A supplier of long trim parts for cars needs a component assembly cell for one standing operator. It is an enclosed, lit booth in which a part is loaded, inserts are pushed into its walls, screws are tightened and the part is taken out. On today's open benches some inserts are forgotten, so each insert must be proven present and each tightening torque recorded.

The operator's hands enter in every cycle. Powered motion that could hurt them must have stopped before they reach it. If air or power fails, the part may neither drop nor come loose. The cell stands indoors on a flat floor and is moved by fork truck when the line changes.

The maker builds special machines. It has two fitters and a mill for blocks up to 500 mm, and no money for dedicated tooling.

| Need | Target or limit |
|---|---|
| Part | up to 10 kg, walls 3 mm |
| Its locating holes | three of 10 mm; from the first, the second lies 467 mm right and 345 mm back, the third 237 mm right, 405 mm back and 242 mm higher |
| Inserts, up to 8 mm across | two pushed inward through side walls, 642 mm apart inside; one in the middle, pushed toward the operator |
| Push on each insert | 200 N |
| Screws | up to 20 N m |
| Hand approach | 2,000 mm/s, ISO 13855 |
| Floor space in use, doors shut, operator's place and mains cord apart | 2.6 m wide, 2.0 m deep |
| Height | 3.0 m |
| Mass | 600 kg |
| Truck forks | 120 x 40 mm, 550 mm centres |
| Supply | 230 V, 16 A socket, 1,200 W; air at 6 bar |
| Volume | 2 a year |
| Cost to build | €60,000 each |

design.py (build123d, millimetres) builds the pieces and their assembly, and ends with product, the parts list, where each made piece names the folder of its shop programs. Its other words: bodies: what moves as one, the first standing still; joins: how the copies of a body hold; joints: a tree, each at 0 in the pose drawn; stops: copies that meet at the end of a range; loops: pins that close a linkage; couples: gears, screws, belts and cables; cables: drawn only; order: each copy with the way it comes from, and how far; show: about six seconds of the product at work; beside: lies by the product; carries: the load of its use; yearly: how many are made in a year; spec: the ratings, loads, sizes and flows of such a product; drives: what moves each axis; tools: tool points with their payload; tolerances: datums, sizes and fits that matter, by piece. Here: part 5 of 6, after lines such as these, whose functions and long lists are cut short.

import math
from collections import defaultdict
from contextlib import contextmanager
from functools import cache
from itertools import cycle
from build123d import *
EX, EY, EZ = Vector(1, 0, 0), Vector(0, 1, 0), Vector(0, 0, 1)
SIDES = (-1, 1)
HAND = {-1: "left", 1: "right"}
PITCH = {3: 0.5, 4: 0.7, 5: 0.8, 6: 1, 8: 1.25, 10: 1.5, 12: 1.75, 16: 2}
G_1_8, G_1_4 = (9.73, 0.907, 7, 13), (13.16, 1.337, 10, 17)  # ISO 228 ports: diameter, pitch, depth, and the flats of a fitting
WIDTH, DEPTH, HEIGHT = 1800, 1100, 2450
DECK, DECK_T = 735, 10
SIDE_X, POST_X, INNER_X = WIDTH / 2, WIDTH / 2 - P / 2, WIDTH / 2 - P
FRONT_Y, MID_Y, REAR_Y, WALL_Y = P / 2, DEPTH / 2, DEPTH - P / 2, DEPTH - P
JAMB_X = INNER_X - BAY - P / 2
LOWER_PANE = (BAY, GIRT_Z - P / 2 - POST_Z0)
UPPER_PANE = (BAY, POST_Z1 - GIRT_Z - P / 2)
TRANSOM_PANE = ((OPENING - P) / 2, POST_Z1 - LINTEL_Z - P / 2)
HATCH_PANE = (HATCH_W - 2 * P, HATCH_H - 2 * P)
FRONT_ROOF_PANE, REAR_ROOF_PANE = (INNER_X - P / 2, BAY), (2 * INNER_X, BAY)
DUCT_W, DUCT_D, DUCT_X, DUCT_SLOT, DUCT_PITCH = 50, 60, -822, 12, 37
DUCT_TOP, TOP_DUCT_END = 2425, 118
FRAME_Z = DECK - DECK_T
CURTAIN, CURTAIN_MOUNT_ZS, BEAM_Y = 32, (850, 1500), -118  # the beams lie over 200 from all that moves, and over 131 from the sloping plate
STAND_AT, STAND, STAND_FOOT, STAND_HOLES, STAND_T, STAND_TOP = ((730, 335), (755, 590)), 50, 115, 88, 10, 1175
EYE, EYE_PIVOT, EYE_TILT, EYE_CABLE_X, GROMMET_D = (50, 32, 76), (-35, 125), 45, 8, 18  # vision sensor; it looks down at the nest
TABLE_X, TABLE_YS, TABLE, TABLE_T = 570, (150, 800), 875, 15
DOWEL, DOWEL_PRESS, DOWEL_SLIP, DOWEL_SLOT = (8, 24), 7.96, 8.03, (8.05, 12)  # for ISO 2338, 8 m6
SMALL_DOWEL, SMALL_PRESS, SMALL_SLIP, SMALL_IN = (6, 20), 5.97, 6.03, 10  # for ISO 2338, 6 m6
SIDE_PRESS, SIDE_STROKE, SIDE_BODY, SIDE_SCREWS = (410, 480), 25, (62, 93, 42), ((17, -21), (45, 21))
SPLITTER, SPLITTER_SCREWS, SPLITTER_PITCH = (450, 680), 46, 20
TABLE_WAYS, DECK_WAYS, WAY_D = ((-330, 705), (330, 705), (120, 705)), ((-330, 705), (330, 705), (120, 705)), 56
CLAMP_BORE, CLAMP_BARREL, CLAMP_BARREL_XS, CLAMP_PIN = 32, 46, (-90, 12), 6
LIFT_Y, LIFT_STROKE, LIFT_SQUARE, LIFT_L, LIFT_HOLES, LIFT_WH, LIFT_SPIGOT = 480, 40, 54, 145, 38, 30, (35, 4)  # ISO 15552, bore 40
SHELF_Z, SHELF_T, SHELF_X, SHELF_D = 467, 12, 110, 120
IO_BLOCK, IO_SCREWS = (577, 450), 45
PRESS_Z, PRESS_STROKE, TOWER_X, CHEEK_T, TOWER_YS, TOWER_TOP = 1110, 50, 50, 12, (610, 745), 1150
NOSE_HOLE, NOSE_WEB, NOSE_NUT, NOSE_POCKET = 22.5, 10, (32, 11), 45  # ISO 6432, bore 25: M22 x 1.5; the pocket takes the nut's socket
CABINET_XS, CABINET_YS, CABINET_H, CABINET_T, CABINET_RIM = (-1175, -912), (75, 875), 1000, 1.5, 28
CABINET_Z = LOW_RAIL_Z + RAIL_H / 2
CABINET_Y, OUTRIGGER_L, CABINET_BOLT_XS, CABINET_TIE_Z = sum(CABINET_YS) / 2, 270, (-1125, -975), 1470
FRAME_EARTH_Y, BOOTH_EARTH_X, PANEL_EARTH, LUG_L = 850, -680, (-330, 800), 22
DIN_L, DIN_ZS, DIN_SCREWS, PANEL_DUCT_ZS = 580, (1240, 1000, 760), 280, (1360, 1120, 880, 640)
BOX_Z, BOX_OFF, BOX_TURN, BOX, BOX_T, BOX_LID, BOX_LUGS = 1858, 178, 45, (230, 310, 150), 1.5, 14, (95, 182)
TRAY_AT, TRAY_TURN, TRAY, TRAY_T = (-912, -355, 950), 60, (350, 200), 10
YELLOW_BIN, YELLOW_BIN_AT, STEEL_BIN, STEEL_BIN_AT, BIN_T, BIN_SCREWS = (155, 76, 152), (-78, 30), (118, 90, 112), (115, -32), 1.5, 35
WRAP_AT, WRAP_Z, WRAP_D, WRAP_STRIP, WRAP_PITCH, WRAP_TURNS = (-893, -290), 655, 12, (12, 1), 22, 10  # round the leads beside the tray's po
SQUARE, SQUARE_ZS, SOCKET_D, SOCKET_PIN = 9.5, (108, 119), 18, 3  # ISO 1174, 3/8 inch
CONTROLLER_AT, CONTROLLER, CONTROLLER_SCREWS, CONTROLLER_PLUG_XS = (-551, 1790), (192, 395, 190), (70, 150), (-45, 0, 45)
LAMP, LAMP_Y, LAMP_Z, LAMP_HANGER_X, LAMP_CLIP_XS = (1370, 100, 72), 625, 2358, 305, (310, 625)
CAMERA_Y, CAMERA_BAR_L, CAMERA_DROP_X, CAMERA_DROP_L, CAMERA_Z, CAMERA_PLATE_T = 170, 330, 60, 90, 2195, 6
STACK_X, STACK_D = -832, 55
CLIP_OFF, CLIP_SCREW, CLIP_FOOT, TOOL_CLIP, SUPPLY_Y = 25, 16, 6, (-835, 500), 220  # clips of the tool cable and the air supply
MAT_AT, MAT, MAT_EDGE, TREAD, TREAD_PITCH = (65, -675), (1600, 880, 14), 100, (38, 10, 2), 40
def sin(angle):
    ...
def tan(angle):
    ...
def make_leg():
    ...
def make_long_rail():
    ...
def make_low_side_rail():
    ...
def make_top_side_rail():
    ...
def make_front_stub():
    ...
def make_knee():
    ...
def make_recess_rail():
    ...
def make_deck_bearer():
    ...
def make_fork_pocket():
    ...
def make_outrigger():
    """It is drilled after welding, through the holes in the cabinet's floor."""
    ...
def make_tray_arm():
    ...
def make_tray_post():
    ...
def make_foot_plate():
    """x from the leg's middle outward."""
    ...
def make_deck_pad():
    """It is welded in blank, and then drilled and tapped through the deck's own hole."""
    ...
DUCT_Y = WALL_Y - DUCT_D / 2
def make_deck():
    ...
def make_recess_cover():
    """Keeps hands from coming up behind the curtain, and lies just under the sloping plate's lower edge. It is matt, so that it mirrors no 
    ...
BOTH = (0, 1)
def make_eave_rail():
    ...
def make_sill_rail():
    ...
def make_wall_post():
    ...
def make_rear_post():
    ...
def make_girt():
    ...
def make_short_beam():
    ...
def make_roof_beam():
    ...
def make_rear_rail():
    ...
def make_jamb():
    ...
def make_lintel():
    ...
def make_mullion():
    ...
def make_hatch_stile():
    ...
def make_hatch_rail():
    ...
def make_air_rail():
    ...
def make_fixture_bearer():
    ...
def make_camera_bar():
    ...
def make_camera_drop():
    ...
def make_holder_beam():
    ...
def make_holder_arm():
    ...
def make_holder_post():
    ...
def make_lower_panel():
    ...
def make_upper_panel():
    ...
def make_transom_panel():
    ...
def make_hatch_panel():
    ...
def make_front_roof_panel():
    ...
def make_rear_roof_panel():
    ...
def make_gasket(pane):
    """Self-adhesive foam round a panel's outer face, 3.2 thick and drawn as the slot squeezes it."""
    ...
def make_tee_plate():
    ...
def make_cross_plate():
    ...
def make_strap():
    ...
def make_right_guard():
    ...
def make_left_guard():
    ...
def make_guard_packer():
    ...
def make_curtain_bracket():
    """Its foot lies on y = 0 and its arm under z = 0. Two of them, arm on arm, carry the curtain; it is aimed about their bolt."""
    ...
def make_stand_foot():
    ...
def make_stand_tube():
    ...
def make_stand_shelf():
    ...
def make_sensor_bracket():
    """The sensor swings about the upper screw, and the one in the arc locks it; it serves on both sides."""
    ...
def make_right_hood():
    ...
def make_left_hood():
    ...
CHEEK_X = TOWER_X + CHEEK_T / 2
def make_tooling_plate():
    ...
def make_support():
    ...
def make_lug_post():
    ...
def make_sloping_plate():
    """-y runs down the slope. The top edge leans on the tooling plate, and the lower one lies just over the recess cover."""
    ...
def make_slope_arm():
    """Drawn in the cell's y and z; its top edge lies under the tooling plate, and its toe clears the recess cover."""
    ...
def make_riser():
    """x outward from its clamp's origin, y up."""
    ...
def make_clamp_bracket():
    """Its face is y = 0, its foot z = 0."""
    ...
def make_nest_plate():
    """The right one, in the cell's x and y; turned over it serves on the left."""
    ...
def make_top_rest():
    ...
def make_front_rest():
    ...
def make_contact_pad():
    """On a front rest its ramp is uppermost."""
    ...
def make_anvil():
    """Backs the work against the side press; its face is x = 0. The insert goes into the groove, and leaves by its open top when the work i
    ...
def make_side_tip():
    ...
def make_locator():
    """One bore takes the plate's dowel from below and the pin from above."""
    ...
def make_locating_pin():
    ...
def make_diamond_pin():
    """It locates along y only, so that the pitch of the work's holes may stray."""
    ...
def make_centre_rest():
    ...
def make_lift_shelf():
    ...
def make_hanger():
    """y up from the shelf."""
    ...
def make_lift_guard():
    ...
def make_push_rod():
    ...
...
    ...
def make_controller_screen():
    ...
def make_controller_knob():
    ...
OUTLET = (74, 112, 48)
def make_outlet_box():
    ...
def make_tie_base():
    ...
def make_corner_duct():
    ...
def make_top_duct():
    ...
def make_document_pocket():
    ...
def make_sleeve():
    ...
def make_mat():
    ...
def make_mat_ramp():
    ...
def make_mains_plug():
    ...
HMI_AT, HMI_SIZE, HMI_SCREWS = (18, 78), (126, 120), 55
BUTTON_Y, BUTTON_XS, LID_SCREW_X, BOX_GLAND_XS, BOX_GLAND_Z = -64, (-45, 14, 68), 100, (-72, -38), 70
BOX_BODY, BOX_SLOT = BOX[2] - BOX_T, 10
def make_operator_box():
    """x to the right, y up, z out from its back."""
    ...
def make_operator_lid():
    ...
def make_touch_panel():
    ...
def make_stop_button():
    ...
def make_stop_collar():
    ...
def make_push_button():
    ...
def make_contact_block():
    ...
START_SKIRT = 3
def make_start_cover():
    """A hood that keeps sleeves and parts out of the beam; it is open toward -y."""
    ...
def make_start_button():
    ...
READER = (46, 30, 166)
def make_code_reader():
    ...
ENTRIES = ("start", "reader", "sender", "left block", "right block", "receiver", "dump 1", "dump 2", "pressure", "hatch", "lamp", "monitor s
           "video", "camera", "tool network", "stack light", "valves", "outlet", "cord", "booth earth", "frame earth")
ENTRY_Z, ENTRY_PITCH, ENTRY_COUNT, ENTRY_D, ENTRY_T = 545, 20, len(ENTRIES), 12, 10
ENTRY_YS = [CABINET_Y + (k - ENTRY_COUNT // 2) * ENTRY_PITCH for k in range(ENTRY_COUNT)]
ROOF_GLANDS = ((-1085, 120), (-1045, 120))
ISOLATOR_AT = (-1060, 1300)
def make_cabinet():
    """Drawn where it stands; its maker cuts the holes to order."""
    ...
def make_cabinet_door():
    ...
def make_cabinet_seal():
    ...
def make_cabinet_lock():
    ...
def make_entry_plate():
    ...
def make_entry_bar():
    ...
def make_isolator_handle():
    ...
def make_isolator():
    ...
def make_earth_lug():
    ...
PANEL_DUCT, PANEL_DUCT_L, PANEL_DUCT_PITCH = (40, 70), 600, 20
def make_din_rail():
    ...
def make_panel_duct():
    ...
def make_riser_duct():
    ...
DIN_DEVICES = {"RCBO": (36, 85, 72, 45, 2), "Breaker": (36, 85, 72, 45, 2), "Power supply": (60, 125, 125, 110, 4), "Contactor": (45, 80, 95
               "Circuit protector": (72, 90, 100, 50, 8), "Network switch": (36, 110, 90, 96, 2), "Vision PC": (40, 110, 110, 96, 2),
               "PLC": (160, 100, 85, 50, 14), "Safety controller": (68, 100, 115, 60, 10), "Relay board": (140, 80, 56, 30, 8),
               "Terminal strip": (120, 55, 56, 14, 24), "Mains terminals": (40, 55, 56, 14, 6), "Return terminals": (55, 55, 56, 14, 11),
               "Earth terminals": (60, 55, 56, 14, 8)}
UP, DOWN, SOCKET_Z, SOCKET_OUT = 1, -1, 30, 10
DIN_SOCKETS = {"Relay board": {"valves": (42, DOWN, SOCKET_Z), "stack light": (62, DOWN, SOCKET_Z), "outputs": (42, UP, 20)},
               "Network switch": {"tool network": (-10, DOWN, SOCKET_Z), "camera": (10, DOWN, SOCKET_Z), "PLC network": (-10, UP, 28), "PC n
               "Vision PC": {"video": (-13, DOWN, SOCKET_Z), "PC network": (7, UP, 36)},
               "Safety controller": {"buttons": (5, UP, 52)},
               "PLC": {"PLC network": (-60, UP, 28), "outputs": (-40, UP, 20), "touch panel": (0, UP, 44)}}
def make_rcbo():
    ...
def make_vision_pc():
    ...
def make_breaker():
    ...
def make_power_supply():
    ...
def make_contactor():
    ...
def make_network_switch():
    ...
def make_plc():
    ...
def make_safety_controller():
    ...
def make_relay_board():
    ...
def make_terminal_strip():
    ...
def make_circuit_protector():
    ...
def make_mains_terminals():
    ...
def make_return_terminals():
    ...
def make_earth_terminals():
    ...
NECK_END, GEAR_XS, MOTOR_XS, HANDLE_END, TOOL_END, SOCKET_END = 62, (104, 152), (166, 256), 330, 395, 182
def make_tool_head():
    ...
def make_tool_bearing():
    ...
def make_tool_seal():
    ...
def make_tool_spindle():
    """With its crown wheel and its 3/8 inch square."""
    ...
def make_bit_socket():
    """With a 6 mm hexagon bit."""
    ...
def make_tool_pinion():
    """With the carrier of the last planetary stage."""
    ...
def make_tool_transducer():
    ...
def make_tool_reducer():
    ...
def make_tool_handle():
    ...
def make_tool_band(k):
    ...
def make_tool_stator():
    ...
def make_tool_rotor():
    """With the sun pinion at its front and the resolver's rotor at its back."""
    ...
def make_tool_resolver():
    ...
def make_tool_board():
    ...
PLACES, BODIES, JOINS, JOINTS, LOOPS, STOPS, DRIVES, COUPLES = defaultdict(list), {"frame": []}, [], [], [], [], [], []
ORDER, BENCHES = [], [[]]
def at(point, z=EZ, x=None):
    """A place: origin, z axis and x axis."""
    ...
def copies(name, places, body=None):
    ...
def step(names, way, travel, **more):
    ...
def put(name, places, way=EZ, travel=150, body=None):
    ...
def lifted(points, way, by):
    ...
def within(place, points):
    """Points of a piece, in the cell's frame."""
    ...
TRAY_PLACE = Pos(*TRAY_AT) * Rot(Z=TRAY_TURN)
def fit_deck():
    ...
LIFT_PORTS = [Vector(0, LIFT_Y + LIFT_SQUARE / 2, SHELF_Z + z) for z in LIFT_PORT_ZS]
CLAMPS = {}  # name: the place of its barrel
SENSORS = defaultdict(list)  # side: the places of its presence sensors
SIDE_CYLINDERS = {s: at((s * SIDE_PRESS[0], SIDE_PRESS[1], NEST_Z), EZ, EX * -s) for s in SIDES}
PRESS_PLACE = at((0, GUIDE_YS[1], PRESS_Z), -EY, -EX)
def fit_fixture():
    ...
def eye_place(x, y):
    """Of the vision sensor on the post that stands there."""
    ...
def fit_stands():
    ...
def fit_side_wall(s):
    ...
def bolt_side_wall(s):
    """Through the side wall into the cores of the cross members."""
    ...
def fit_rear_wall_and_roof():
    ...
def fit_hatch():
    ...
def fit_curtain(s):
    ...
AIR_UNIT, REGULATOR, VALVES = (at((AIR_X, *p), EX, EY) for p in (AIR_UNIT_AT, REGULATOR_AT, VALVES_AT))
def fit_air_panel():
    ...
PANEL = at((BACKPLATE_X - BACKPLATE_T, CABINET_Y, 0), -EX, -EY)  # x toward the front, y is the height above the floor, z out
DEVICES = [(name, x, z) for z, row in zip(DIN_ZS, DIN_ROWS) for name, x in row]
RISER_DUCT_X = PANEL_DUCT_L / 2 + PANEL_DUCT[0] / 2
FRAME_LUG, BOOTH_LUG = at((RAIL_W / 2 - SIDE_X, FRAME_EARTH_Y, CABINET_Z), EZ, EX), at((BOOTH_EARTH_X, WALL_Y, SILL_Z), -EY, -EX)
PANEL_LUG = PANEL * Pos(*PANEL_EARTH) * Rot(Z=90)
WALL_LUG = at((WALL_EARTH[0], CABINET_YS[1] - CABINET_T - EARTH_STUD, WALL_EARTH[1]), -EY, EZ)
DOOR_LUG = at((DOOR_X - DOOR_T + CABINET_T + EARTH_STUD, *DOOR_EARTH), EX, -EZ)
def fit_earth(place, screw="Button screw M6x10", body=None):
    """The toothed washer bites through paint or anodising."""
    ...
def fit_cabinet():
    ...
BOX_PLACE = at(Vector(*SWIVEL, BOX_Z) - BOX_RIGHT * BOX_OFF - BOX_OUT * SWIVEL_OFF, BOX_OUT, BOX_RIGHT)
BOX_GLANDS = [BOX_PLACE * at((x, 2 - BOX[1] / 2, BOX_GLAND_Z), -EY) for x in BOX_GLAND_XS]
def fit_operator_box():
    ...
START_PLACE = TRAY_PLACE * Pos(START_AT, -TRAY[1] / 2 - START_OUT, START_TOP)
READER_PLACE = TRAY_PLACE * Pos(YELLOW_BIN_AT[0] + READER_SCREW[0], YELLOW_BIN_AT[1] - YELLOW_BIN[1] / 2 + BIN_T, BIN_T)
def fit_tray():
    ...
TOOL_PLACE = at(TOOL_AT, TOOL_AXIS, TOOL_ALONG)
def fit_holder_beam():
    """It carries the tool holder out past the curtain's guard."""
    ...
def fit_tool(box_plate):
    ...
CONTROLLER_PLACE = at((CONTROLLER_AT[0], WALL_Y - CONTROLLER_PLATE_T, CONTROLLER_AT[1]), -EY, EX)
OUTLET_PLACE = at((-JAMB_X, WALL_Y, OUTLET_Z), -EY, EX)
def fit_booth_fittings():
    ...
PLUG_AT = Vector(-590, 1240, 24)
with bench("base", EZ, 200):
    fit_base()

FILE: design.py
fit_earth(FRAME_LUG, "Button screw M6x12")
fit_deck()
fit_fixture()
fit_stands()
fit_side_wall(-1)
fit_rear_wall_and_roof()
bolt_side_wall(-1)
fit_side_wall(1)
bolt_side_wall(1)
fit_hatch()
fit_air_panel()
fit_holder_beam()
for side in SIDES:
    fit_curtain(side)
fit_cabinet()
BOX_PLATE = fit_operator_box()
fit_tray()
fit_booth_fittings()
fit_tool(BOX_PLATE)
step(copies("Mat", Pos(*MAT_AT)) + copies("Mat ramp", [Pos(*MAT_AT) * Rot(Z=turn) for turn in (0, 180)]), EZ, 50)
BENCHES[-1].append({"put": copies("Spiral wrap", Pos(*WRAP_AT, WRAP_Z)), "in_place": "wound"})
put("Mains plug", at(PLUG_AT, (-1, 1, 0)), EZ, 50)
ORDER += BENCHES[0]


# ======================================================================== Tubes and cables
# Cables are drawn without their cores, plugs and the ties that hold them every 300
CABLES = []
BLUE, BLACK_SHEATH, GREY_SHEATH, EARTH = "#2b5fc7 plastic", "black rubber", "#8f9294 plastic", "#7fb23a plastic"
PUSH_IN, LEAD, CORD, TOOL_CABLE = 10, 3.5, 8, 11
WIRE, POWER_WIRE, EARTH_WIRE = 2.5, 3.6, 4.2  # over the insulation of 1, 2.5 and 4 mm2
SWEEP, HANG, LEAST_BEND = 60, 400, 3.2  # the widest bends of what is tied and of what hangs; the tightest, in diameters


def lay(d, finish, corners, bend=SWEEP, body="frame", carried=0):
    """From corner to corner with a bend in each, as wide as fits. It starts on body, which carries so many straight runs of it."""
    points = [Vector(tuple(c)[:3]) for c in corners]
    runs = [b - a for a, b in zip(points, points[1:])]
    ways = [run.normalized() for run in runs]
    slopes = [0, *[tan(a.get_angle(b) / 2) for a, b in zip(ways, ways[1:])], 0]
    room = [run.length / max(a + b, 1e-6) for run, a, b in zip(runs, slopes, slopes[1:])]
    marks = []
    for k in range(1, len(runs)):
        reach = slopes[k] * min(LEAST_BEND * d if len(tuple(corners[k])) > 3 else bend, room[k - 1], room[k])
        marks += [(points[k] - ways[k - 1] * reach, k - 1), (points[k] + ways[k] * reach, k)]
    owners = [body if k < carried else "frame" for k in range(len(runs))]
    through = [[body, points[0], ways[0]]]
    for point, k in marks:
        if min((point - through[-1][1]).length, (point - points[-1]).length) > 1:
            through.append([owners[k], point, ways[k]])
    CABLES.append({"d": d, "finish": finish, "through": [*through, [owners[-1], points[-1], ways[-1]]]})


def tight(*corners):
    return [(*c, "tight") for c in corners]


def on_side(s, corners):
    return [(s * x, y, z) for x, y, z in corners]


# ---- Air
TUBE_ZS, (WAY_X, WAY_Y), CENTRE_WAY_X = (630, 615), TABLE_WAYS[1], TABLE_WAYS[2][0]
TUBE_Y, LOCK_TUBE_Z = WAY_Y + 12, SHELF_Z + LIFT_LOCK_PORT[2]


def from_valve(valve, k, x):
    """From a valve's port down the wall and under the deck, as far as x."""
    start, = within(VALVES, [(VALVE_XS[valve], PUSH_IN - VALVE_BASE[0] / 2, VALVE_PORT_ZS[k])])
    return [start, (start.X, start.Y, TUBE_ZS[k]), (x, start.Y, TUBE_ZS[k])]


def up_from_valve(valve, k, x, z):
    return [*from_valve(valve, k, x), (x, TUBE_Y, TUBE_ZS[k]), (x, TUBE_Y, z)]


def into_splitter(s, port, k, z):
    """Port 0 is the inlet, with its quick-exhaust valve."""
    mouth = TABLE + SPLITTER_H + (0 if port else FITTING_L)
    return on_side(s, [(SPLITTER[0] + SPLITTER_XS[port], SPLITTER[1] + SPLITTER_ROWS[k], height) for height in (z, mouth, mouth - PUSH_IN)])


def lay_air():
    inlet, outlet = within(AIR_UNIT, [(k * (AIR_HALF - PUSH_IN), 0, AIR_AXIS) for k in SIDES])
    feed, = within(VALVES, [(PUSH_IN - VALVE_HALF, 25, VALVE_BASE[1] / 2)])
    drop = [(x, SUPPLY_Y, z) for x, z in ((SIDE_X + CLIP_OFF, 1700), (SIDE_X + CLIP_OFF, 2490), (POST_X, 2560), (POST_X, 2680))]
    lay(SUPPLY_TUBE, BLUE, [inlet, inlet - EY * 85, *drop])  # it goes on to the plant's air main
    lay(SUPPLY_TUBE, BLUE, [outlet, outlet + EY * 90, feed - EY * 90, feed])
    for k in BOTH:
        for s, clamps, press in ((1, 0, 1), (-1, 5, 4)):
            lay(AIR_TUBE, BLUE, up_from_valve(clamps, k, s * (WAY_X + 12 - 8 * k), 975 + 15 * k) + into_splitter(s, 0, k, 975 + 15 * k))
            fitting, = within(SIDE_CYLINDERS[s], [(SIDE_PORT_XS[k], 0, SIDE_BODY[2] + FITTING_L - PUSH_IN)])
            arch = on_side(s, [(500 - 10 * k, 680, 1062 + 8 * k), (520 - 10 * k, 520, 1062 + 8 * k)])
            lay(AIR_TUBE, BLUE, [*up_from_valve(press, k, s * (WAY_X - 4 - 8 * k), 1000), *arch, fitting + EZ * 75, fitting])
            for port, name, arch in ((1, "front", [(690 - 8 * k, 250, 1015), (605 - 8 * k, 350, 1085 - 10 * k), (550, 620 + 10 * k, 1068 - 10 * k)]),
                                     (2, "middle", [(690, 470, 1030 + 15 * k), (600, 650 + 15 * k, 1045 + 10 * k)]),
                                     (3, "rear", [(660, 665 + 20 * k, 1000 + 15 * k)])):
                clamp = f"{HAND[s]} {name} clamp"
                out = within(CLAMPS[clamp], [(CLAMP_BARREL_XS[0] - x, 0, SIDES[k] * CLAMP_PORT_Z) for x in (FITTING_L - PUSH_IN, FITTING_L, FITTING_L + 28)])
                lay(AIR_TUBE, BLUE, [*out, *on_side(s, arch), *into_splitter(s, port, k, 1020 - 15 * port)], HANG, clamp + " barrel")
        fitting, = within(PRESS_PLACE, [(0, 15 + FITTING_L - PUSH_IN, PRESS_PORT_ZS[k])])
        past_cheek = (CHEEK_X + 20, (762, 680)[k], 985)
        lay(AIR_TUBE, BLUE, [*up_from_valve(2, k, CENTRE_WAY_X + 4 - 8 * k, 975), past_cheek, (0, fitting.Y, 990), fitting])
    tap, = within(VALVES, [(LOCK_TAP_X, PUSH_IN - VALVE_BASE[0] / 2, VALVE_BASE[1] / 2)])
    lay(AIR_TUBE, BLUE, [tap, *[(x, y, LOCK_TUBE_Z) for x, y in ((tap.X, tap.Y), (0, tap.Y), (0, LIFT_Y + LIFT_LOCK_PORT[1] - PUSH_IN))]], 25)
    raising, lowering = lifted(LIFT_PORTS, EY, FITTING_L - PUSH_IN)
    lay(AIR_TUBE, BLUE, [*from_valve(3, 0, 0), lowering + EY * 90, lowering])
    start, (low, high) = from_valve(3, 1, 0)[0], within(REGULATOR, [(k * (23 - PUSH_IN), 0, AIR_AXIS) for k in SIDES])
    lay(AIR_TUBE, BLUE, [start, start - EZ * 75, (992, 820, high.Z), high + EY * 90, high], HANG)
    lay(AIR_TUBE, BLUE, [low, low - EY * PUSH_IN, low - EY * 70, (975, 230, 900), (960, 650, 700), (960, 650, 535), (0, 650, 535), raising + EY * 60, raising], 150)


# ---- Switches and sensors, to the I/O block of their side
def io_sockets(s):
    return [Vector(s * (IO_BLOCK[0] - IO_SIZE[0] / 2 - 10), IO_BLOCK[1] + y, FRAME_Z + z) for y, z in IO_SOCKETS]


def lay_sensors():
    sockets = {s: io_sockets(s) for s in SIDES}

    def to_block(s, x, y, z):
        socket = sockets[s].pop(0)
        return [*tight((s * x, y, z)), (s * x, y, socket.Z), socket - EX * (s * 60), socket]

    for s in SIDES:
        for k, name in enumerate(("front", "middle", "rear")):
            clamp = f"{HAND[s]} {name} clamp"
            end, corner = within(CLAMPS[clamp], [(x, 0, CLAMP_BARREL / 2 + 2.5) for x in (CLAMP_BARREL_XS[0] + 18, CLAMP_BARREL_XS[0] - 8)])
            aside = corner + EY * 45 if k else corner - EZ * 45
            down = [aside, (aside.X, aside.Y, 790)] if k else [aside, (aside.X, 260, 790)]
            lay(LEAD, BLACK_SHEATH, [end, corner, *down, *to_block(s, WAY_X + 14 - 7 * k, WAY_Y - 12, 790)], body=clamp + " barrel")
        end, = within(SIDE_CYLINDERS[s], [(4 - SIDE_BODY[0], 36, SIDE_BODY[2] + 2)])
        lay(LEAD, BLACK_SHEATH, [end, *on_side(s, [(TABLE_X + 20, end.Y, end.Z), (TABLE_X + 20, end.Y, 800)]), *to_block(s, WAY_X + 12, WAY_Y - 2, 800)])
        for k, place in enumerate(SENSORS[s]):
            tail, x = within(place, [(0, 0, -PROX_L)])[0], 185 + 10 * k
            along_table = on_side(s, [(x, tail.Y, tail.Z), (x, 540, TABLE + 8), (x, 660 - 10 * k, TABLE + 8)])
            lay(LEAD, BLACK_SHEATH, [tail, *along_table, *to_block(s, WAY_X - 14 + 7 * k, WAY_Y - 6 - 6 * k, TABLE + 30)])
        for (x, y), (dy, z) in zip(STAND_AT, IO_OUTER_SOCKETS):
            plug = within(eye_place(s * x, y), [(0, 0, -run) for run in (EYE[2] / 2 + EYE_PLUG, (EYE_CABLE_X - EYE_PIVOT[0]) / sin(EYE_TILT))])
            socket = (IO_BLOCK[0] + IO_SIZE[0] / 2 + 10, IO_BLOCK[1] + dy, FRAME_Z + z)
            lay(5, BLACK_SHEATH, [*plug, *on_side(s, [(x + EYE_CABLE_X, y, socket[2]), (socket[0] + 45, *socket[1:]), socket])])
    left, right = (within(place, [(0, 0, -PROX_L), (0, 0, -PROX_L - 20)]) for place in SENSORS[0])
    lay(6, GREY_SHEATH, [*right, (CENTRE_WAY_X + 30, WAY_Y - 8, TABLE + 70), *to_block(1, CENTRE_WAY_X + 10, WAY_Y - 8, TABLE + 30)])
    lay(LEAD, BLACK_SHEATH, [*left, (left[1].X, 775, 930), (CHEEK_X + 25, 775, 900), *to_block(1, CENTRE_WAY_X - 16, WAY_Y, TABLE + 30)])
    lay(LEAD, BLACK_SHEATH, [*within(PRESS_PLACE, [(0, -19.5, PRESS_PISTON_Z - z) for z in (0, 70)]), (CHEEK_X + 30, 810, PRESS_Z), (CHEEK_X + 30, 790, 960),
                             *to_block(1, CENTRE_WAY_X + 16, WAY_Y + 2, 940)])
    switch, socket = Vector(LIFT_SQUARE / 2 + 3, LIFT_Y, SHELF_Z + LIFT_L / 2), sockets[-1][-1]
    lay(5, BLACK_SHEATH, [switch, switch + EX * 30, (60, 590, switch.Z), (-200, 590, 510), (-400, 520, 610), socket + EX * 60, socket], HANG)


# ---- Field cables, through the entry frame
ENTRY_X, DUCT_LANE_X = PANEL.position.X - SOCKET_Z, DUCT_X + 4


def sockets_of(lead):
    """Where it plugs in, in the backplate's frame."""
    found = [(name, x0, y0, *DIN_SOCKETS[name][lead]) for name, x0, y0 in DEVICES if lead in DIN_SOCKETS.get(name, {})]
    return [(x0 + x, y0 + side * (DIN_DEVICES[name][1] / 2 + SOCKET_OUT), z) for name, x0, y0, x, side, z in found]


def to_cabinet(lead, *before):
    """Through its grommet, and up to its socket or its terminals; corners given as (y, z) lie in that grommet's lane."""
    k = ENTRIES.index(lead)
    x, y = -690 - 7 * k, ENTRY_YS[k]
    end = within(PANEL, sockets_of(lead)) or [(ENTRY_X, y, DIN_ZS[-1] - DIN_DEVICES["Terminal strip"][1] / 2)]
    return [*[(x, *p) if len(tuple(p)) == 2 else p for p in before], (x, y, ENTRY_Z), *tight((ENTRY_X, y, ENTRY_Z)), *end]


def slot(k):
    return DECK + k * DUCT_PITCH


def down_duct(lead, x, y, z):
    """Down the corner duct from z, and to its grommet."""
    low = 625 - 2 * ENTRIES.index(lead)
    return to_cabinet(lead, *tight((x, y, z), (x, y, low)), (880, low), (780, ENTRY_Z))


def along_rear(lead, x, y):
    return to_cabinet(lead, (x, y, 585), (y, 585), (780, ENTRY_Z))


def out_of_lug(place, run):
    return within(place, [(LUG_L + x, 0, TOOTHED_T + 2.7) for x in (0, run)])

def lay_field():
    left, right = (Vector(s * IO_BLOCK[0], IO_BLOCK[1], FRAME_Z - IO_SIZE[2] - 10) for s in SIDES)
    lay(6, BLACK_SHEATH, to_cabinet("left block", left, left - EZ * 130, (-640, 340, 390)), 150)
    lay(6, BLACK_SHEATH, [right, right - EZ * 30, right + (0, 110, -30), *along_rear("right block", right.X, 960)])
    for s, beyond in ((-1, to_cabinet("sender", (200, ENTRY_Z))), (1, along_rear("receiver", 790, 968))):
        plug = Vector(s * POST_X, BEAM_Y, CURTAIN_ZS[0] - CURTAIN_PLUG)
        inward = on_side(s, [(POST_X, BEAM_Y, 680), (790, BEAM_Y, 680), (790, BEAM_Y, 630), (790, 120, 630)])
        lay(5, BLACK_SHEATH, [plug, *inward, *beyond])
    on_air_panel = [("valves", CORD, VALVES, (0, VALVE_BASE[0] / 2 + 22, 18)), ("pressure", 5, AIR_UNIT, (84, 62, 34)),
                    *[(f"dump {k + 1}", 5, AIR_UNIT, (DUMP_XS[k], 78, 33)) for k in (1, 0)]]
    for k, (lead, d, place, top) in enumerate(on_air_panel):
        start, y, z = within(place, [top])[0], 980 + 8 * k, 1462 + 8 * k
        lay(d, BLACK_SHEATH, [start, (start.X, start.Y, z), (985, y, z), *along_rear(lead, 985, y)])
    plug = Vector(JAMB_X, DEPTH + LATCH_H / 2, LATCH_Z - LATCH_SCREWS - 30)
    lay(5, BLACK_SHEATH, [plug, (JAMB_X, plug.Y, 585), *along_rear("hatch", JAMB_X, 1016)])
    front, rear = ([*tight((WRAP_AT[0], WRAP_AT[1] + y, 900)), (WRAP_AT[0], WRAP_AT[1] + y, 575), (-800, y - 40, 585)] for y in (-3, 3))
    lay(5, BLACK_SHEATH, to_cabinet("start", *within(START_PLACE, [(0, 0, START_SKIRT - 26), (0, 0, -95)]), *front, (150, ENTRY_Z)))
    end, = within(READER_PLACE, [(READER[0] / 2, READER[1] / 2, READER[2] - 9)])
    through_tray = within(TRAY_PLACE, [(*READER_WAY, z) for z in (BIN_T + READER[2] - 9, -TRAY_T - 30)])
    lay(5, BLACK_SHEATH, to_cabinet("reader", end, *tight(*through_tray), *rear, (170, ENTRY_Z)))

    top = round((DUCT_TOP - DUCT_W / 2 - DECK) / DUCT_PITCH)
    lamp = Vector(-LAMP[0] / 2, LAMP_Y, LAMP_Z - 8)
    lay(6, GREY_SHEATH, [lamp, lamp - EX * 60, (-760, 1046, slot(top - 1)), *down_duct("lamp", DUCT_LANE_X, 1046, slot(top - 1))])
    network, trigger = ([(x, CAMERA_Y, CAMERA_Z + 48), (x, CAMERA_Y, CAMERA_Z + 118), (x, 260, 2390), (TOP_DUCT_END + 50 + x, 700, 2390)]
                        for x in (-CAMERA_PLUG_X, CAMERA_PLUG_X))
    lay(6, BLACK_SHEATH, [*network, (network[-1][0], 1022, slot(top)), *down_duct("camera", DUCT_LANE_X, 1022, slot(top))])
    socket, (x, y), low = io_sockets(-1)[-2], (DUCT_LANE_X + 8, 1014), 640
    lay(5, BLACK_SHEATH, [*trigger, (trigger[-1][0], y, slot(top)), *tight((x, y, slot(top)), (x, y, low)),
                          *[(socket.X + 70, *p) for p in ((y, low), (600, low), (socket.Y, socket.Z))], socket])
    for k, lead in enumerate(("video", "monitor supply")):
        monitor, y, lane = within(Location(MONITOR_PLACE), [(80 - 25 * k, -60, -MONITOR_BACK - z) for z in (0, 50)]), 620 + 8 * k, 1038 - 8 * k
        lay(6, BLACK_SHEATH, [*monitor, (840, y, 1640), (845, y, 2390), (830, lane, slot(top)), *down_duct(lead, DUCT_LANE_X + 12 * k, lane, slot(top))])
    lay(5, BLACK_SHEATH, [(STACK_X, FRONT_Y + 21, HEIGHT + 10), (STACK_X, 200, HEIGHT + 10), *down_duct("stack light", DUCT_X, DUCT_Y, HEIGHT + 10)])

    tool, network, power = within(CONTROLLER_PLACE, [(x, -CONTROLLER[1] / 2 - 18, CONTROLLER[2] - 70) for x in CONTROLLER_PLUG_XS])
    lay(6, GREY_SHEATH, [network, network - EZ * 30, (-620, 1030, slot(22)), *down_duct("tool network", DUCT_LANE_X + 4, 1030, slot(22))])
    plug, gland = within(OUTLET_PLACE, [(0, 22, OUTLET[2] + 22), (22, -OUTLET[1] / 2 - 22, OUTLET[2] - 18)])
    lay(CORD, BLACK_SHEATH, [power, power - EZ * 35, (-420, 915, 1550), plug - EY * 60, plug])
    lay(CORD, BLACK_SHEATH, [gland, (gland.X, gland.Y, slot(1)), (-700, 1012, slot(1)), *down_duct("outlet", DUCT_LANE_X - 2, 1012, slot(1))])
    floor = [(x, y, CORD / 2) for x, y in ((-470, 1020), (-150, 850), (30, 500), (-140, 360), (-300, 500))]
    lay(CORD, BLACK_SHEATH, to_cabinet("cord", PLUG_AT, PLUG_AT + (40, -40, 0), *floor, (-180, 820, 1.6 * CORD), (-300, 915, 1.6 * CORD), (-560, 960, CORD / 2),
                                       (-690, 1130, CORD / 2), (-690, 980, 200), (880, 470), (790, ENTRY_Z)), HANG)
    big_loop = [(-630, -172, 1010), (-604, -170, 780), (-596, -165, 465), (-642, -160, 185), (-756, -155, 78), (-893, -145, 155), (-980, -125, 385), (-985, -85, 686)]
    small_loop = [(-790, -70, 686), (-740, -60, 600), (-705, -60, 470), (-735, -50, 350), (-815, -40, 370), (-790, -25, 560), (-720, 60, 620)]
    lay(TOOL_CABLE, BLACK_SHEATH, [*within(TOOL_PLACE, [(TOOL_END, 0, 0), (TOOL_END + 50, 0, 0)]), *big_loop, *small_loop,
                                   *tight(*[(TOOL_CLIP[0], y, z) for y, z in ((300, FRAME_Z - CLIP_OFF), (1014, FRAME_Z - CLIP_OFF), (1014, slot(21)))]),
                                   (-720, 1014, slot(21)), tool - EZ * 55, tool], HANG, "tool")
    lay(EARTH_WIRE, EARTH, to_cabinet("frame earth", *out_of_lug(FRAME_LUG, 30), (760, ENTRY_Z)))
    lay(EARTH_WIRE, EARTH, [*out_of_lug(BOOTH_LUG, 20), (-770, 1040, slot(1)), *down_duct("booth earth", DUCT_LANE_X + 6, 1040, slot(1))])


# ---- Panel wiring, in the backplate's frame; a terminal is a device, a way and a side
(RCBO, BREAKER, SUPPLY, CONTACTOR_1, CONTACTOR_2, PROTECTOR, RELAYS, SWITCH, VISION, SAFETY, PLC, EARTH_BAR, MAINS, REAR_STRIP, FRONT_STRIP, RETURNS) = DEVICES
CORD_WAY, OUTLET_WAY = 0, 3  # on the mains terminals, three ways each: live, neutral, earth
COIL, MIRROR = 2, 3  # a contactor's ways, after live and neutral
PLUS, ZERO, SIGNAL_1, SIGNAL_2 = GROUP = range(4)  # a field cable's terminals; plus and zero are bridged along their strip
ROW_TO_DUCT = PANEL_DUCT_ZS[0] - DIN_ZS[0]
LANES = cycle([(offset, z) for z in range(14, 62, 4) for offset in (-3.6, 0, 3.6)])
BROWN, RED, DARK_BLUE = "#6b4226 plastic", "#c0281e plastic", "#1d2f6b plastic"


def landing(lead, core):
    """The terminal that a field cable's core ends under."""
    groups = DIN_DEVICES["Terminal strip"][-1] // len(GROUP)
    strip, group = divmod(ENTRIES.index(lead), groups)
    return (FRONT_STRIP, REAR_STRIP)[strip], len(GROUP) * (groups - 1 - group) + core, UP


def to_duct(device, way, side, lane):
    """From a terminal into the duct above or below it."""
    (name, x0, y0), (offset, z) = device, lane
    width, height, depth, nose, ways = DIN_DEVICES[name]
    x, y = x0 + (way + 0.5) * width / ways - width / 2, y0 + side * (height + nose) / 4
    gap = round(x / PANEL_DUCT_PITCH) * PANEL_DUCT_PITCH
    return [(x, y, depth - 15), (x, y, depth), (x, y0 + side * (height / 2 + 18), depth), (gap, y0 + side * (ROW_TO_DUCT - 32), z), (gap, y0 + side * ROW_TO_DUCT + offset, z)]


def wire(finish, start, end, d=WIRE, body="frame"):
    """Each end is a terminal, or corners that reach a duct's open end."""
    lane = offset, z = next(LANES)
    a, b = ([*place[:-1], (place[-1][0], place[-1][1] + offset, z)] if isinstance(place, list) else to_duct(*place, lane) for place in (start, end))
    riser = [(RISER_DUCT_X + offset, p[-1][1], z) for p in (a, b)] if a[-1][1] != b[-1][1] else []
    corners = [*a, *riser, *b[::-1]] if a[-1] != b[-1] else [*a[:-1], *b[-2::-1]]
    lay(d, finish, within(PANEL, corners), LEAST_BEND * d, body)


def lay_mains():
    switch_x, switch_z = CABINET_Y - CABINET_YS[1] + 35, PANEL.position.X - ISOLATOR_AT[0]
    for k, finish in enumerate((BROWN, BLUE)):
        below, above = ([(switch_x, ISOLATOR_AT[1] + side * y, switch_z + 20 * k - 10) for y in (35, 60)] for side in (DOWN, UP))
        for start, end in (((MAINS, CORD_WAY + k, UP), [*below, (switch_x, PANEL_DUCT_ZS[2])]), ([*above, (switch_x + 15, PANEL_DUCT_ZS[0])], (RCBO, k, UP)),
                           ((RCBO, k, UP), (BREAKER, k, UP)), ((BREAKER, k, DOWN), (SUPPLY, k, DOWN)), ((RCBO, k, DOWN), (CONTACTOR_1, k, DOWN)),
                           ((CONTACTOR_1, k, UP), (CONTACTOR_2, k, UP)), ((CONTACTOR_2, k, DOWN), (MAINS, OUTLET_WAY + k, UP))):
            wire(finish, start, end, POWER_WIRE)
    for way, end in enumerate(((MAINS, CORD_WAY + 2, UP), (MAINS, OUTLET_WAY + 2, UP), (SUPPLY, 3, DOWN), (RETURNS, 10, UP)), 2):
        wire(EARTH, (EARTH_BAR, way, UP), end, POWER_WIRE)
    on_wall, on_panel, on_door = ([tuple(p) for p in out_of_lug(PANEL.inverse() * lug, 15)] for lug in (WALL_LUG, PANEL_LUG, DOOR_LUG))
    for way, lead in enumerate((on_wall, on_panel)):
        wire(EARTH, (EARTH_BAR, way, UP), [*lead, (lead[0][0], PANEL_DUCT_ZS[2])], EARTH_WIRE)
    slack = [(-350, 590, 170), (-350, 590, 90), (-350, PANEL_DUCT_ZS[-1])]
    wire(EARTH, [*on_door, *slack], (EARTH_BAR, 0, DOWN), EARTH_WIRE, "cabinet door")


def lay_24_volts():
    wire(RED, (SUPPLY, 0, UP), (PROTECTOR, 0, UP), POWER_WIRE)
    wire(DARK_BLUE, (SUPPLY, 1, UP), (RETURNS, 0, DOWN), POWER_WIRE)
    branches = [[(device, k, DOWN) for k in BOTH] for device in (PLC, SAFETY, VISION, SWITCH, RELAYS)]
    branches += [[landing(lead, core) for core in (PLUS, ZERO)] for lead in ("start", "dump 1")]
    for channel, (plus, _) in enumerate(branches):
        wire(RED, (PROTECTOR, channel, DOWN), plus)
    for way, zero in enumerate([*[zero for _, zero in branches], (PROTECTOR, 1, UP), (CONTACTOR_1, COIL, UP), (CONTACTOR_2, COIL, UP)]):
        wire(DARK_BLUE, zero, (RETURNS, way, UP))


def lay_signals():
    both = (SIGNAL_1, SIGNAL_2)
    to_safety = [(lead, core) for lead in ("receiver", "hatch", "dump 1", "dump 2") for core in both]  # a dump valve: its coil and its spool's switch
    to_plc = [("pressure", SIGNAL_1), ("start", SIGNAL_1), *[(lead, core) for lead in ("reader", "left block", "right block") for core in both]]
    for device, cores in ((SAFETY, to_safety), (PLC, to_plc)):
        for way, core in enumerate(cores, 2):
            wire(GREY_SHEATH, landing(*core), (device, way, DOWN))
    for way, end in ((0, (RELAYS, 0, UP)), (1, (PLC, 10, UP)), (2, (CONTACTOR_1, COIL, DOWN)), (3, (CONTACTOR_2, COIL, DOWN)),
                     (8, (CONTACTOR_1, MIRROR, DOWN)), (9, (CONTACTOR_2, MIRROR, DOWN))):
        wire(GREY_SHEATH, (SAFETY, way, UP), end)
    wire(GREY_SHEATH, (CONTACTOR_1, MIRROR, UP), (CONTACTOR_2, MIRROR, UP))
    for lead in ("PLC network", "PC network", "outputs"):
        a, b = sockets_of(lead)
        lay(5, GREY_SHEATH, within(PANEL, [a, *[(x, PANEL_DUCT_ZS[1] + 10, z) for x, _, z in (a, b)], b]), 5 * LEAST_BEND)
    inside = ([(BUTTON_XS[0] - 15, BUTTON_Y, BOX_BODY - 30), (BOX_GLAND_XS[0] - 15, BUTTON_Y, BOX_BODY - 30)],
              [(HMI_AT[0], HMI_AT[1], BOX[2] - 38), (HMI_AT[0], HMI_AT[1], BOX_GLAND_Z)])
    for start, gland, (x, y), lead in zip(inside, BOX_GLANDS, ROOF_GLANDS, ("buttons", "touch panel")):
        entry, (socket,) = gland.position, sockets_of(lead)
        ducts = [(RISER_DUCT_X, PANEL_DUCT_ZS[0] + 60), (RISER_DUCT_X, PANEL_DUCT_ZS[1]), (socket[0], PANEL_DUCT_ZS[1]), socket[:2]]
        lay(6, GREY_SHEATH, [*within(BOX_PLACE, start), entry + EZ * 40, (entry.X, entry.Y, 1490), (x, -30, 1490), (x, 50, 1545), *tight((x, y, 1545)),
                             (x, y, CABINET_Z + CABINET_H - 45), *tight(*within(PANEL, [(*p, socket[2]) for p in ducts]))], body="operator box", carried=3)
    for a, b in zip(BUTTON_XS, BUTTON_XS[1:]):
        lay(LEAD, GREY_SHEATH, within(BOX_PLACE, [(x, BUTTON_Y, BOX_BODY - z) for x, z in ((a + 6, 48), (a + 6, 66), (b - 6, 66), (b - 6, 48))]),
            body="operator box", carried=3)


lay_air()
lay_sensors()
lay_field()
lay_mains()
lay_24_volts()
lay_signals()


def placed(name, piece):
    return [place * piece for place in PLACES[name]]


if __name__ == "__main__":
    assembly = Compound(children=[
        *placed("Foot plate", make_foot_plate()),  # Foot plate
        *placed("Leg", make_leg()),  # Leg
        *placed("Low side rail", make_low_side_rail()),  # Low side rail
        *placed("Top side rail", make_top_side_rail()),  # Top side rail
        *placed("Long rail", make_long_rail()),  # Long rail
        *placed("Fork pocket", make_fork_pocket()),  # Fork pocket
        *placed("Front stub", make_front_stub()),  # Front stub
        *placed("Knee", make_knee()),  # Knee
        *placed("Recess rail", make_recess_rail()),  # Recess rail
        *placed("Deck bearer", make_deck_bearer()),  # Deck bearer
        *placed("Deck pad", make_deck_pad()),  # Deck pad
        *placed("Outrigger", make_outrigger()),  # Outrigger
        *placed("Tray arm", make_tray_arm()),  # Tray arm
        *placed("Tray post", make_tray_post()),  # Tray post
        *placed("Tray", make_tray()),  # Tray
        *placed("Outrigger plug", make_outrigger_plug()),  # Outrigger plug
        *placed("Post plug", make_post_plug()),  # Post plug
        *placed("Grommet", make_grommet()),  # Grommet
        *placed("Rivet nut M6", make_rivet_nut(6)),  # Rivet nut M6
        *placed("Caster plate", make_caster_plate()),  # Caster plate
        *placed("Caster fork", make_caster_fork()),  # Caster fork
        *placed("Caster wheel", make_caster_wheel()),  # Caster wheel
        *placed("Leveller pad", make_leveller_pad()),  # Leveller pad
        *placed("Leveller stud", make_leveller_stud()),  # Leveller stud
        *placed("Nut M16", make_nut(16, 24, 14.8)),  # Nut M16
        *placed("Cap screw M8x25", make_cap_screw(8, 25)),  # Cap screw M8x25
        *placed("Nut M8", make_nut(8, 13, 6.8)),  # Nut M8
        *placed("Toothed washer", make_toothed_washer()),  # Toothed washer
        *placed("Earth lug", make_earth_lug()),  # Earth lug
        *placed("Button screw M6x12", make_button_screw(6, 12)),  # Button screw M6x12
        *placed("Deck", make_deck()),  # Deck
        *placed("Support", make_support()),  # Support
        *placed("Sunk screw M8x25", make_sunk_screw(25)),  # Sunk screw M8x25
        *placed("Deck bush", make_deck_bush()),  # Deck bush
        *placed("Cable clip", make_cable_clip()),  # Cable clip
        *placed("Button screw M6x16", make_button_screw(6, 16)),  # Button screw M6x16
        *placed("IO block", make_io_block()),  # IO block
        *placed("Lift shelf", make_lift_shelf()),  # Lift shelf
        *placed("Lift cylinder", make_lift_cylinder()),  # Lift cylinder
        *placed("Lift piston", make_lift_piston()),  # Lift piston
        *placed("Cap screw M6x25", make_cap_screw(6, 25)),  # Cap screw M6x25
        *placed("Lift speed controller", make_lift_speed_controller()),  # Lift speed controller
        *placed("Push rod", make_push_rod()),  # Push rod
        *placed("Hanger", make_hanger()),  # Hanger
        *placed("Cap screw M8x30", make_cap_screw(8, 30)),  # Cap screw M8x30
        *placed("Lift guard", make_lift_guard()),  # Lift guard
        *placed("Sunk screw M8x20", make_sunk_screw(20)),  # Sunk screw M8x20
        *placed("Recess cover", make_recess_cover()),  # Recess cover
        *placed("Wide washer", make_wide_washer()),  # Wide washer
        *placed("Button screw M6x20", make_button_screw(6, 20)),  # Button screw M6x20
        *placed("Rod coupler", make_rod_coupler()),  # Rod coupler
        *placed("Lift rod", make_lift_rod()),  # Lift rod
        *placed("Fixture bearer", make_fixture_bearer()),  # Fixture bearer
        *placed("Hammer nut", make_hammer_nut()),  # Hammer nut
        *placed("End cap", make_end_cap()),  # End cap
        *placed("Tooling plate", make_tooling_plate()),  # Tooling plate
        *placed("Lift bush", make_lift_bush()),  # Lift bush
        *placed("Table bush", make_table_bush()),  # Table bush
        *placed("Dowel", make_dowel(*DOWEL)),  # Dowel
        *placed("Small dowel", make_dowel(*SMALL_DOWEL)),  # Small dowel
        *placed("Nest plate", make_nest_plate()),  # Nest plate
        *placed("Top rest", make_top_rest()),  # Top rest
        *placed("Front rest", make_front_rest()),  # Front rest
        *placed("Anvil", make_anvil()),  # Anvil
        *placed("Contact pad", make_contact_pad()),  # Contact pad
        *placed("Small washer", make_small_washer()),  # Small washer
        *placed("Cap screw M5x16", make_cap_screw(5, 16)),  # Cap screw M5x16
        *placed("Presence sensor", make_presence_sensor()),  # Presence sensor
        *placed("Thin nut M12", make_nut(12, 18, 6)),  # Thin nut M12
        *placed("Side cylinder", make_side_cylinder()),  # Side cylinder
        *placed("Side slide", make_side_slide()),  # Side slide
        *placed("Side tip", make_side_tip()),  # Side tip
        *placed("Cap screw M6x45", make_cap_screw(6, 45)),  # Cap screw M6x45
        *placed("Speed controller", make_speed_controller()),  # Speed controller
        *placed("Riser", make_riser()),  # Riser
        *placed("Clamp bracket", make_clamp_bracket()),  # Clamp bracket
        *placed("Lug post", make_lug_post()),  # Lug post
        *placed("Eye bolt", make_eye_bolt()),  # Eye bolt
        *placed("Air splitter", make_air_splitter()),  # Air splitter
        *placed("Quick-exhaust valve", make_quick_exhaust()),  # Quick-exhaust valve
        *placed("Locator", make_locator()),  # Locator
        *placed("Cap screw M8x45", make_cap_screw(8, 45)),  # Cap screw M8x45
        *placed("Locating pin", make_locating_pin()),  # Locating pin
        *placed("Diamond pin", make_diamond_pin()),  # Diamond pin
        *placed("Centre rest", make_centre_rest()),  # Centre rest
        *placed("Guide block", make_guide_block()),  # Guide block
        *placed("Press bush", make_press_bush()),  # Press bush
        *placed("Press cylinder", make_press_cylinder()),  # Press cylinder
        *placed("Press piston", make_press_piston()),  # Press piston
        *placed("Nose nut", make_nut(22, *NOSE_NUT)),  # Nose nut
        *placed("Thin nut M10", make_nut(10, 16, 5)),  # Thin nut M10
        *placed("Ram", make_ram()),  # Ram
        *placed("Press rod", make_press_rod()),  # Press rod
        *placed("Press tip", make_press_tip()),  # Press tip
        *placed("Cap screw M5x30", make_cap_screw(5, 30)),  # Cap screw M5x30
        *placed("Cheek", make_cheek()),  # Cheek
        *placed("Tower cap", make_tower_cap()),  # Tower cap
        *placed("Cap screw M6x30", make_cap_screw(6, 30)),  # Cap screw M6x30
        *placed("Cap screw M8x70", make_cap_screw(8, 70)),  # Cap screw M8x70
        *placed("Clamp barrel", make_clamp_barrel()),  # Clamp barrel
        *placed("Clamp rod", make_clamp_rod()),  # Clamp rod
        *placed("Clamp base", make_clamp_base()),  # Clamp base
        *placed("Clamp lever", make_clamp_lever()),  # Clamp lever
        *placed("Clamp link", make_clamp_link()),  # Clamp link
        *placed("Clamp arm", make_clamp_arm()),  # Clamp arm
        *placed("Clamp tip", make_clamp_tip()),  # Clamp tip
        *placed("Cap screw M6x16", make_cap_screw(6, 16)),  # Cap screw M6x16
        *placed("Carrier", make_carrier()),  # Carrier
        *placed("Cap screw M10x25", make_cap_screw(10, 25)),  # Cap screw M10x25
        *placed("Cradle", make_cradle()),  # Cradle
        *placed("Washer", make_washer()),  # Washer
        *placed("Slope arm", make_slope_arm()),  # Slope arm
        *placed("Sloping plate", make_sloping_plate()),  # Sloping plate
        *placed("Button screw M5x12", make_button_screw(5, 12)),  # Button screw M5x12
        *placed("Stand tube", make_stand_tube()),  # Stand tube
        *placed("Stand foot", make_stand_foot()),  # Stand foot
        *placed("Stand shelf", make_stand_shelf()),  # Stand shelf
        *placed("Vision sensor", make_vision_sensor()),  # Vision sensor
        *placed("Sensor bracket", make_sensor_bracket()),  # Sensor bracket
        *placed("Left hood", make_left_hood()),  # Left hood
        *placed("Cap screw M6x20", make_cap_screw(6, 20)),  # Cap screw M6x20
        *placed("Right hood", make_right_hood()),  # Right hood
        *placed("Sill rail", make_sill_rail()),  # Sill rail
        *placed("Wall post", make_wall_post()),  # Wall post
        *placed("Button screw M8x20", make_button_screw(8, 20)),  # Button screw M8x20
        *placed("Eave rail", make_eave_rail()),  # Eave rail
        *placed("Lower panel", make_lower_panel()),  # Lower panel
        *placed("Lower gasket", make_gasket(LOWER_PANE)),  # Lower gasket
        *placed("Girt", make_girt()),  # Girt
        *placed("Upper panel", make_upper_panel()),  # Upper panel
        *placed("Upper gasket", make_gasket(UPPER_PANE)),  # Upper gasket
        *placed("Rear post", make_rear_post()),  # Rear post
        *placed("Tee plate", make_tee_plate()),  # Tee plate
        *placed("Cross plate", make_cross_plate()),  # Cross plate
        *placed("Strap", make_strap()),  # Strap
        *placed("Jamb", make_jamb()),  # Jamb
        *placed("Lintel", make_lintel()),  # Lintel
        *placed("Mullion", make_mullion()),  # Mullion
        *placed("Transom panel", make_transom_panel()),  # Transom panel
        *placed("Transom gasket", make_gasket(TRANSOM_PANE)),  # Transom gasket
        *placed("Short beam", make_short_beam()),  # Short beam
        *placed("Rear rail", make_rear_rail()),  # Rear rail
        *placed("Button screw M6x10", make_button_screw(6, 10)),  # Button screw M6x10
        *placed("Corner duct", make_corner_duct()),  # Corner duct
        *placed("Top duct", make_top_duct()),  # Top duct
        *placed("Rear roof panel", make_rear_roof_panel()),  # Rear roof panel
        *placed("Rear roof gasket", make_gasket(REAR_ROOF_PANE)),  # Rear roof gasket
        *placed("Roof beam", make_roof_beam()),  # Roof beam
        *placed("Front roof panel", make_front_roof_panel()),  # Front roof panel
        *placed("Front roof gasket", make_gasket(FRONT_ROOF_PANE)),  # Front roof gasket
        *placed("Heavy washer", make_heavy_washer()),  # Heavy washer
        *placed("Button screw M8x60", make_button_screw(8, 60)),  # Button screw M8x60
        *placed("Hatch switch", make_hatch_switch()),  # Hatch switch
        *placed("Hatch stile", make_hatch_stile()),  # Hatch stile
        *placed("Hatch rail", make_hatch_rail()),  # Hatch rail
        *placed("Hatch panel", make_hatch_panel()),  # Hatch panel
        *placed("Hatch gasket", make_gasket(HATCH_PANE)),  # Hatch gasket
        *placed("Hatch handle", make_hatch_handle()),  # Hatch handle
        *placed("Hatch actuator", make_hatch_actuator()),  # Hatch actuator
        *placed("Hinge frame leaf", make_hinge_frame_leaf()),  # Hinge frame leaf
        *placed("Hinge door leaf", make_hinge_door_leaf()),  # Hinge door leaf
        *placed("Air rail", make_air_rail()),  # Air rail
        *placed("Cap screw M6x35", make_cap_screw(6, 35)),  # Cap screw M6x35
        *placed("Air plate", make_air_plate()),  # Air plate
        *placed("Air unit", make_air_unit()),  # Air unit
        *placed("Filter knob", make_filter_knob()),  # Filter knob
        *placed("Shut-off knob", make_shut_off_knob()),  # Shut-off knob
        *placed("Dump solenoid", make_dump_solenoid()),  # Dump solenoid
        *placed("Pressure switch", make_pressure_switch()),  # Pressure switch
        *placed("Lift regulator", make_regulator()),  # Lift regulator
        *placed("Regulator knob", make_regulator_knob()),  # Regulator knob
        *placed("Valve manifold", make_valve_manifold()),  # Valve manifold
        *placed("Valve", make_valve()),  # Valve
        *placed("Curtain sender", make_light_curtain()),  # Curtain sender
        *placed("Curtain bracket", make_curtain_bracket()),  # Curtain bracket
        *placed("Nut M6", make_nut(6, 10, 5.2)),  # Nut M6
        *placed("Guard packer", make_guard_packer()),  # Guard packer
        *placed("Left guard", make_left_guard()),  # Left guard
        *placed("Curtain receiver", make_light_curtain()),  # Curtain receiver
        *placed("Right guard", make_right_guard()),  # Right guard
        *placed("Cabinet spacer", make_cabinet_spacer()),  # Cabinet spacer
        *placed("Cabinet", make_cabinet()),  # Cabinet
        *placed("Entry plate", make_entry_plate()),  # Entry plate
        *placed("Entry bar", make_entry_bar()),  # Entry bar
        *placed("Button screw M5x10", make_button_screw(5, 10)),  # Button screw M5x10
        *placed("Cable gland", make_gland()),  # Cable gland
        *placed("Gland nut", make_nut(20, 26, 5)),  # Gland nut
        *placed("Backplate", make_backplate()),  # Backplate
        *placed("Rivet nut M5", make_rivet_nut(5)),  # Rivet nut M5
        *placed("DIN rail", make_din_rail()),  # DIN rail
        *placed("RCBO", make_rcbo()),  # RCBO
        *placed("Breaker", make_breaker()),  # Breaker
        *placed("Power supply", make_power_supply()),  # Power supply
        *placed("Contactor", make_contactor()),  # Contactor
        *placed("Network switch", make_network_switch()),  # Network switch
        *placed("Relay board", make_relay_board()),  # Relay board
        *placed("Safety controller", make_safety_controller()),  # Safety controller
        *placed("Vision PC", make_vision_pc()),  # Vision PC
        *placed("PLC", make_plc()),  # PLC
        *placed("Earth terminals", make_earth_terminals()),  # Earth terminals
        *placed("Terminal strip", make_terminal_strip()),  # Terminal strip
        *placed("Mains terminals", make_mains_terminals()),  # Mains terminals
        *placed("Return terminals", make_return_terminals()),  # Return terminals
        *placed("Circuit protector", make_circuit_protector()),  # Circuit protector
        *placed("Panel duct", make_panel_duct()),  # Panel duct

        *placed("Riser duct", make_riser_duct()),  # Riser duct
        *placed("Isolator handle", make_isolator_handle()),  # Isolator handle
        *placed("Isolator", make_isolator()),  # Isolator
        *placed("Cabinet door", make_cabinet_door()),  # Cabinet door
        *placed("Cabinet seal", make_cabinet_seal()),  # Cabinet seal
        *placed("Cabinet lock", make_cabinet_lock()),  # Cabinet lock
        *placed("Swivel block", make_swivel_block()),  # Swivel block
        *placed("Set screw M8x10", make_set_screw(10)),  # Set screw M8x10
        *placed("Box plate", make_box_plate()),  # Box plate
        *placed("Operator box", make_operator_box()),  # Operator box
        *placed("Cap screw M6x10", make_cap_screw(6, 10)),  # Cap screw M6x10
        *placed("Operator lid", make_operator_lid()),  # Operator lid
        *placed("Touch panel", make_touch_panel()),  # Touch panel
        *placed("Button screw M4x8", make_button_screw(4, 8)),  # Button screw M4x8
        *placed("Stop collar", make_stop_collar()),  # Stop collar
        *placed("Stop button", make_stop_button()),  # Stop button
        *placed("Push button", make_push_button()),  # Push button
        *placed("Contact block", make_contact_block()),  # Contact block
        *placed("Swivel bar", make_swivel_bar()),  # Swivel bar
        *placed("Bar washer", make_bar_washer()),  # Bar washer
        *placed("Dog screw", make_dog_screw()),  # Dog screw
        *placed("Brake screw", make_set_screw(10)),  # Brake screw
        *placed("Yellow bin floor", make_yellow_bin_floor()),  # Yellow bin floor
        *placed("Yellow bin wall", make_yellow_bin_wall()),  # Yellow bin wall
        *placed("Screw bin floor", make_screw_bin_floor()),  # Screw bin floor
        *placed("Screw bin wall", make_screw_bin_wall()),  # Screw bin wall
        *placed("Code reader", make_code_reader()),  # Code reader
        *placed("Start bracket", make_start_bracket()),  # Start bracket
        *placed("Start cover", make_start_cover()),  # Start cover
        *placed("Start button", make_start_button()),  # Start button
        *placed("Button nut", make_nut(30, 36, 6)),  # Button nut
        *placed("Controller plate", make_controller_plate()),  # Controller plate
        *placed("Tool controller", make_tool_controller()),  # Tool controller
        *placed("Controller screen", make_controller_screen()),  # Controller screen
        *placed("Controller knob", make_controller_knob()),  # Controller knob
        *placed("Outlet box", make_outlet_box()),  # Outlet box
        *placed("Tie base", make_tie_base()),  # Tie base
        *placed("Lamp housing", make_lamp_housing()),  # Lamp housing
        *placed("Lamp diffuser", make_lamp_diffuser()),  # Lamp diffuser
        *placed("Lamp hanger", make_lamp_hanger()),  # Lamp hanger
        *placed("Camera bar", make_camera_bar()),  # Camera bar
        *placed("Camera drop", make_camera_drop()),  # Camera drop
        *placed("Camera plate", make_camera_plate()),  # Camera plate
        *placed("Camera", make_camera()),  # Camera
        *placed("Cap screw M4x12", make_cap_screw(4, 12)),  # Cap screw M4x12
        *placed("Stack light", make_stack_light()),  # Stack light
        *placed("Clear lens", make_stack_lens()),  # Clear lens
        *placed("Red lens", make_stack_lens()),  # Red lens
        *placed("Document rack", make_document_rack()),  # Document rack
        *placed("Sleeve", make_sleeve()),  # Sleeve
        *placed("Rack bar", make_rack_bar()),  # Rack bar
        *placed("Document pocket", make_document_pocket()),  # Document pocket
        *placed("Monitor arm", make_monitor_arm()),  # Monitor arm
        *placed("Monitor", make_monitor()),  # Monitor
        *placed("Holder beam", make_holder_beam()),  # Holder beam
        *placed("Holder arm", make_holder_arm()),  # Holder arm
        *placed("Holder post", make_holder_post()),  # Holder post
        *placed("Angle bracket", make_angle_bracket()),  # Angle bracket
        *placed("Holder plate", make_holder_plate()),  # Holder plate
        *placed("Tool cup", make_tool_cup()),  # Tool cup
        *placed("Tool head", make_tool_head()),  # Tool head
        *placed("Tool seal", make_tool_seal()),  # Tool seal
        *placed("Tool transducer", make_tool_transducer()),  # Tool transducer
        *placed("Tool reducer", make_tool_reducer()),  # Tool reducer
        *placed("Tool handle", make_tool_handle()),  # Tool handle
        *placed("Tool front band", make_tool_band(0)),  # Tool front band
        *placed("Tool rear band", make_tool_band(1)),  # Tool rear band
        *placed("Tool stator", make_tool_stator()),  # Tool stator
        *placed("Tool resolver", make_tool_resolver()),  # Tool resolver
        *placed("Tool board", make_tool_board()),  # Tool board
        *placed("Tool bearing", make_tool_bearing()),  # Tool bearing
        *placed("Tool spindle", make_tool_spindle()),  # Tool spindle
        *placed("Tool pinion", make_tool_pinion()),  # Tool pinion
        *placed("Tool rotor", make_tool_rotor()),  # Tool rotor
        *placed("Bit socket", make_bit_socket()),  # Bit socket
        *placed("Socket pin", make_dowel(SOCKET_PIN, SOCKET_D)),  # Socket pin
        *placed("Mat", make_mat()),  # Mat
        *placed("Mat ramp", make_mat_ramp()),  # Mat ramp
        *placed("Spiral wrap", make_spiral_wrap()),  # Spiral wrap
        *placed("Mains plug", make_mains_plug()),  # Mains plug
    ])


def made(material, finish):
    return {"material": material, "finish": finish}


def bought(name, finish, material, grams, *threads):
    return {"bought": name, "finish": finish, "material": material, "grams": grams, **({"threads": [t for some in threads for t in some]} if threads else {})}


def thread(male, d, points, way, length, pitch=None):
    return [{"male": male, "d": d, "pitch": pitch or PITCH[d], "from": Vector(p), "to": Vector(p) + way * length} for p in points]


def female(d, points, way, length, pitch=None):
    return thread(False, d, points, way, length, pitch)


def male(d, points, way, length, pitch=None):
    return thread(True, d, points, way, length, pitch)


def ports(points, way, size=G_1_8):
    return female(size[0], points, way, size[2], size[1])


def fitting(name, size, grams):
    return bought(f"{name}, 6 mm push-in", "nickel", "brass", grams, male(size[0], O, -EZ, size[2] - 1.5, size[1]))


def fastener(name):
    kind, size = name.split(" screw ")
    return {"bought": {"Cap": "ISO4762", "Button": "ISO7380", "Sunk": "ISO10642", "Set": "ISO4026"}[kind] + " " + size, "finish": "blackened steel"}


O = [(0, 0, 0)]
S235, DC01, AL, AL_SHEET, AL_PROFILE, STAINLESS, POM = ("mild steel S235", "steel DC01", "aluminium 6061-T6", "aluminium 5052-H32", "aluminium 6063-T6",
                                                        "stainless steel 304", "acetal (POM)")
WHITE, YELLOW, BLACK, GREY, SLATE = "#ecece8 paint", "#e3bb14 paint", "#1d1e22 paint", "#aaa9a2 paint", "#454a52 paint"
BRIGHT, BLACK_ANODISED, DARK = "anodised aluminium", "black anodised aluminium", "#1b1c20 plastic"
MATT = "#2b2d30 paint"  # coarse and dull, for what comes within 131 of the light curtain's beams
CLAMP = "pneumatic toggle clamp, cylinder bore 32, 1700 N holding, with two position switches"
SIDE_UNIT = "compact guided air cylinder, bore 25, stroke 25, with two position switches"
PRESS_UNIT = "ISO 6432 air cylinder, bore 25, stroke 50, with two position switches"
LIFT_UNIT = "ISO 15552 air cylinder, bore 40, stroke 40, with spring-applied rod lock 900 N and two position switches"
NUTRUNNER = "angle nutrunner 20 N m: brushless servo motor with resolver, planetary reducer 20:1, torque transducer, bevel gearbox 14:10"
AIR_SET = "air service unit G1/4: lockable valve, filter-regulator, two dump valves in series 24 V 2 W with spool switches and soft start, pressure switch"
LIFT_REGULATOR = "pressure regulator G1/8 with gauge and reverse-flow check valve"
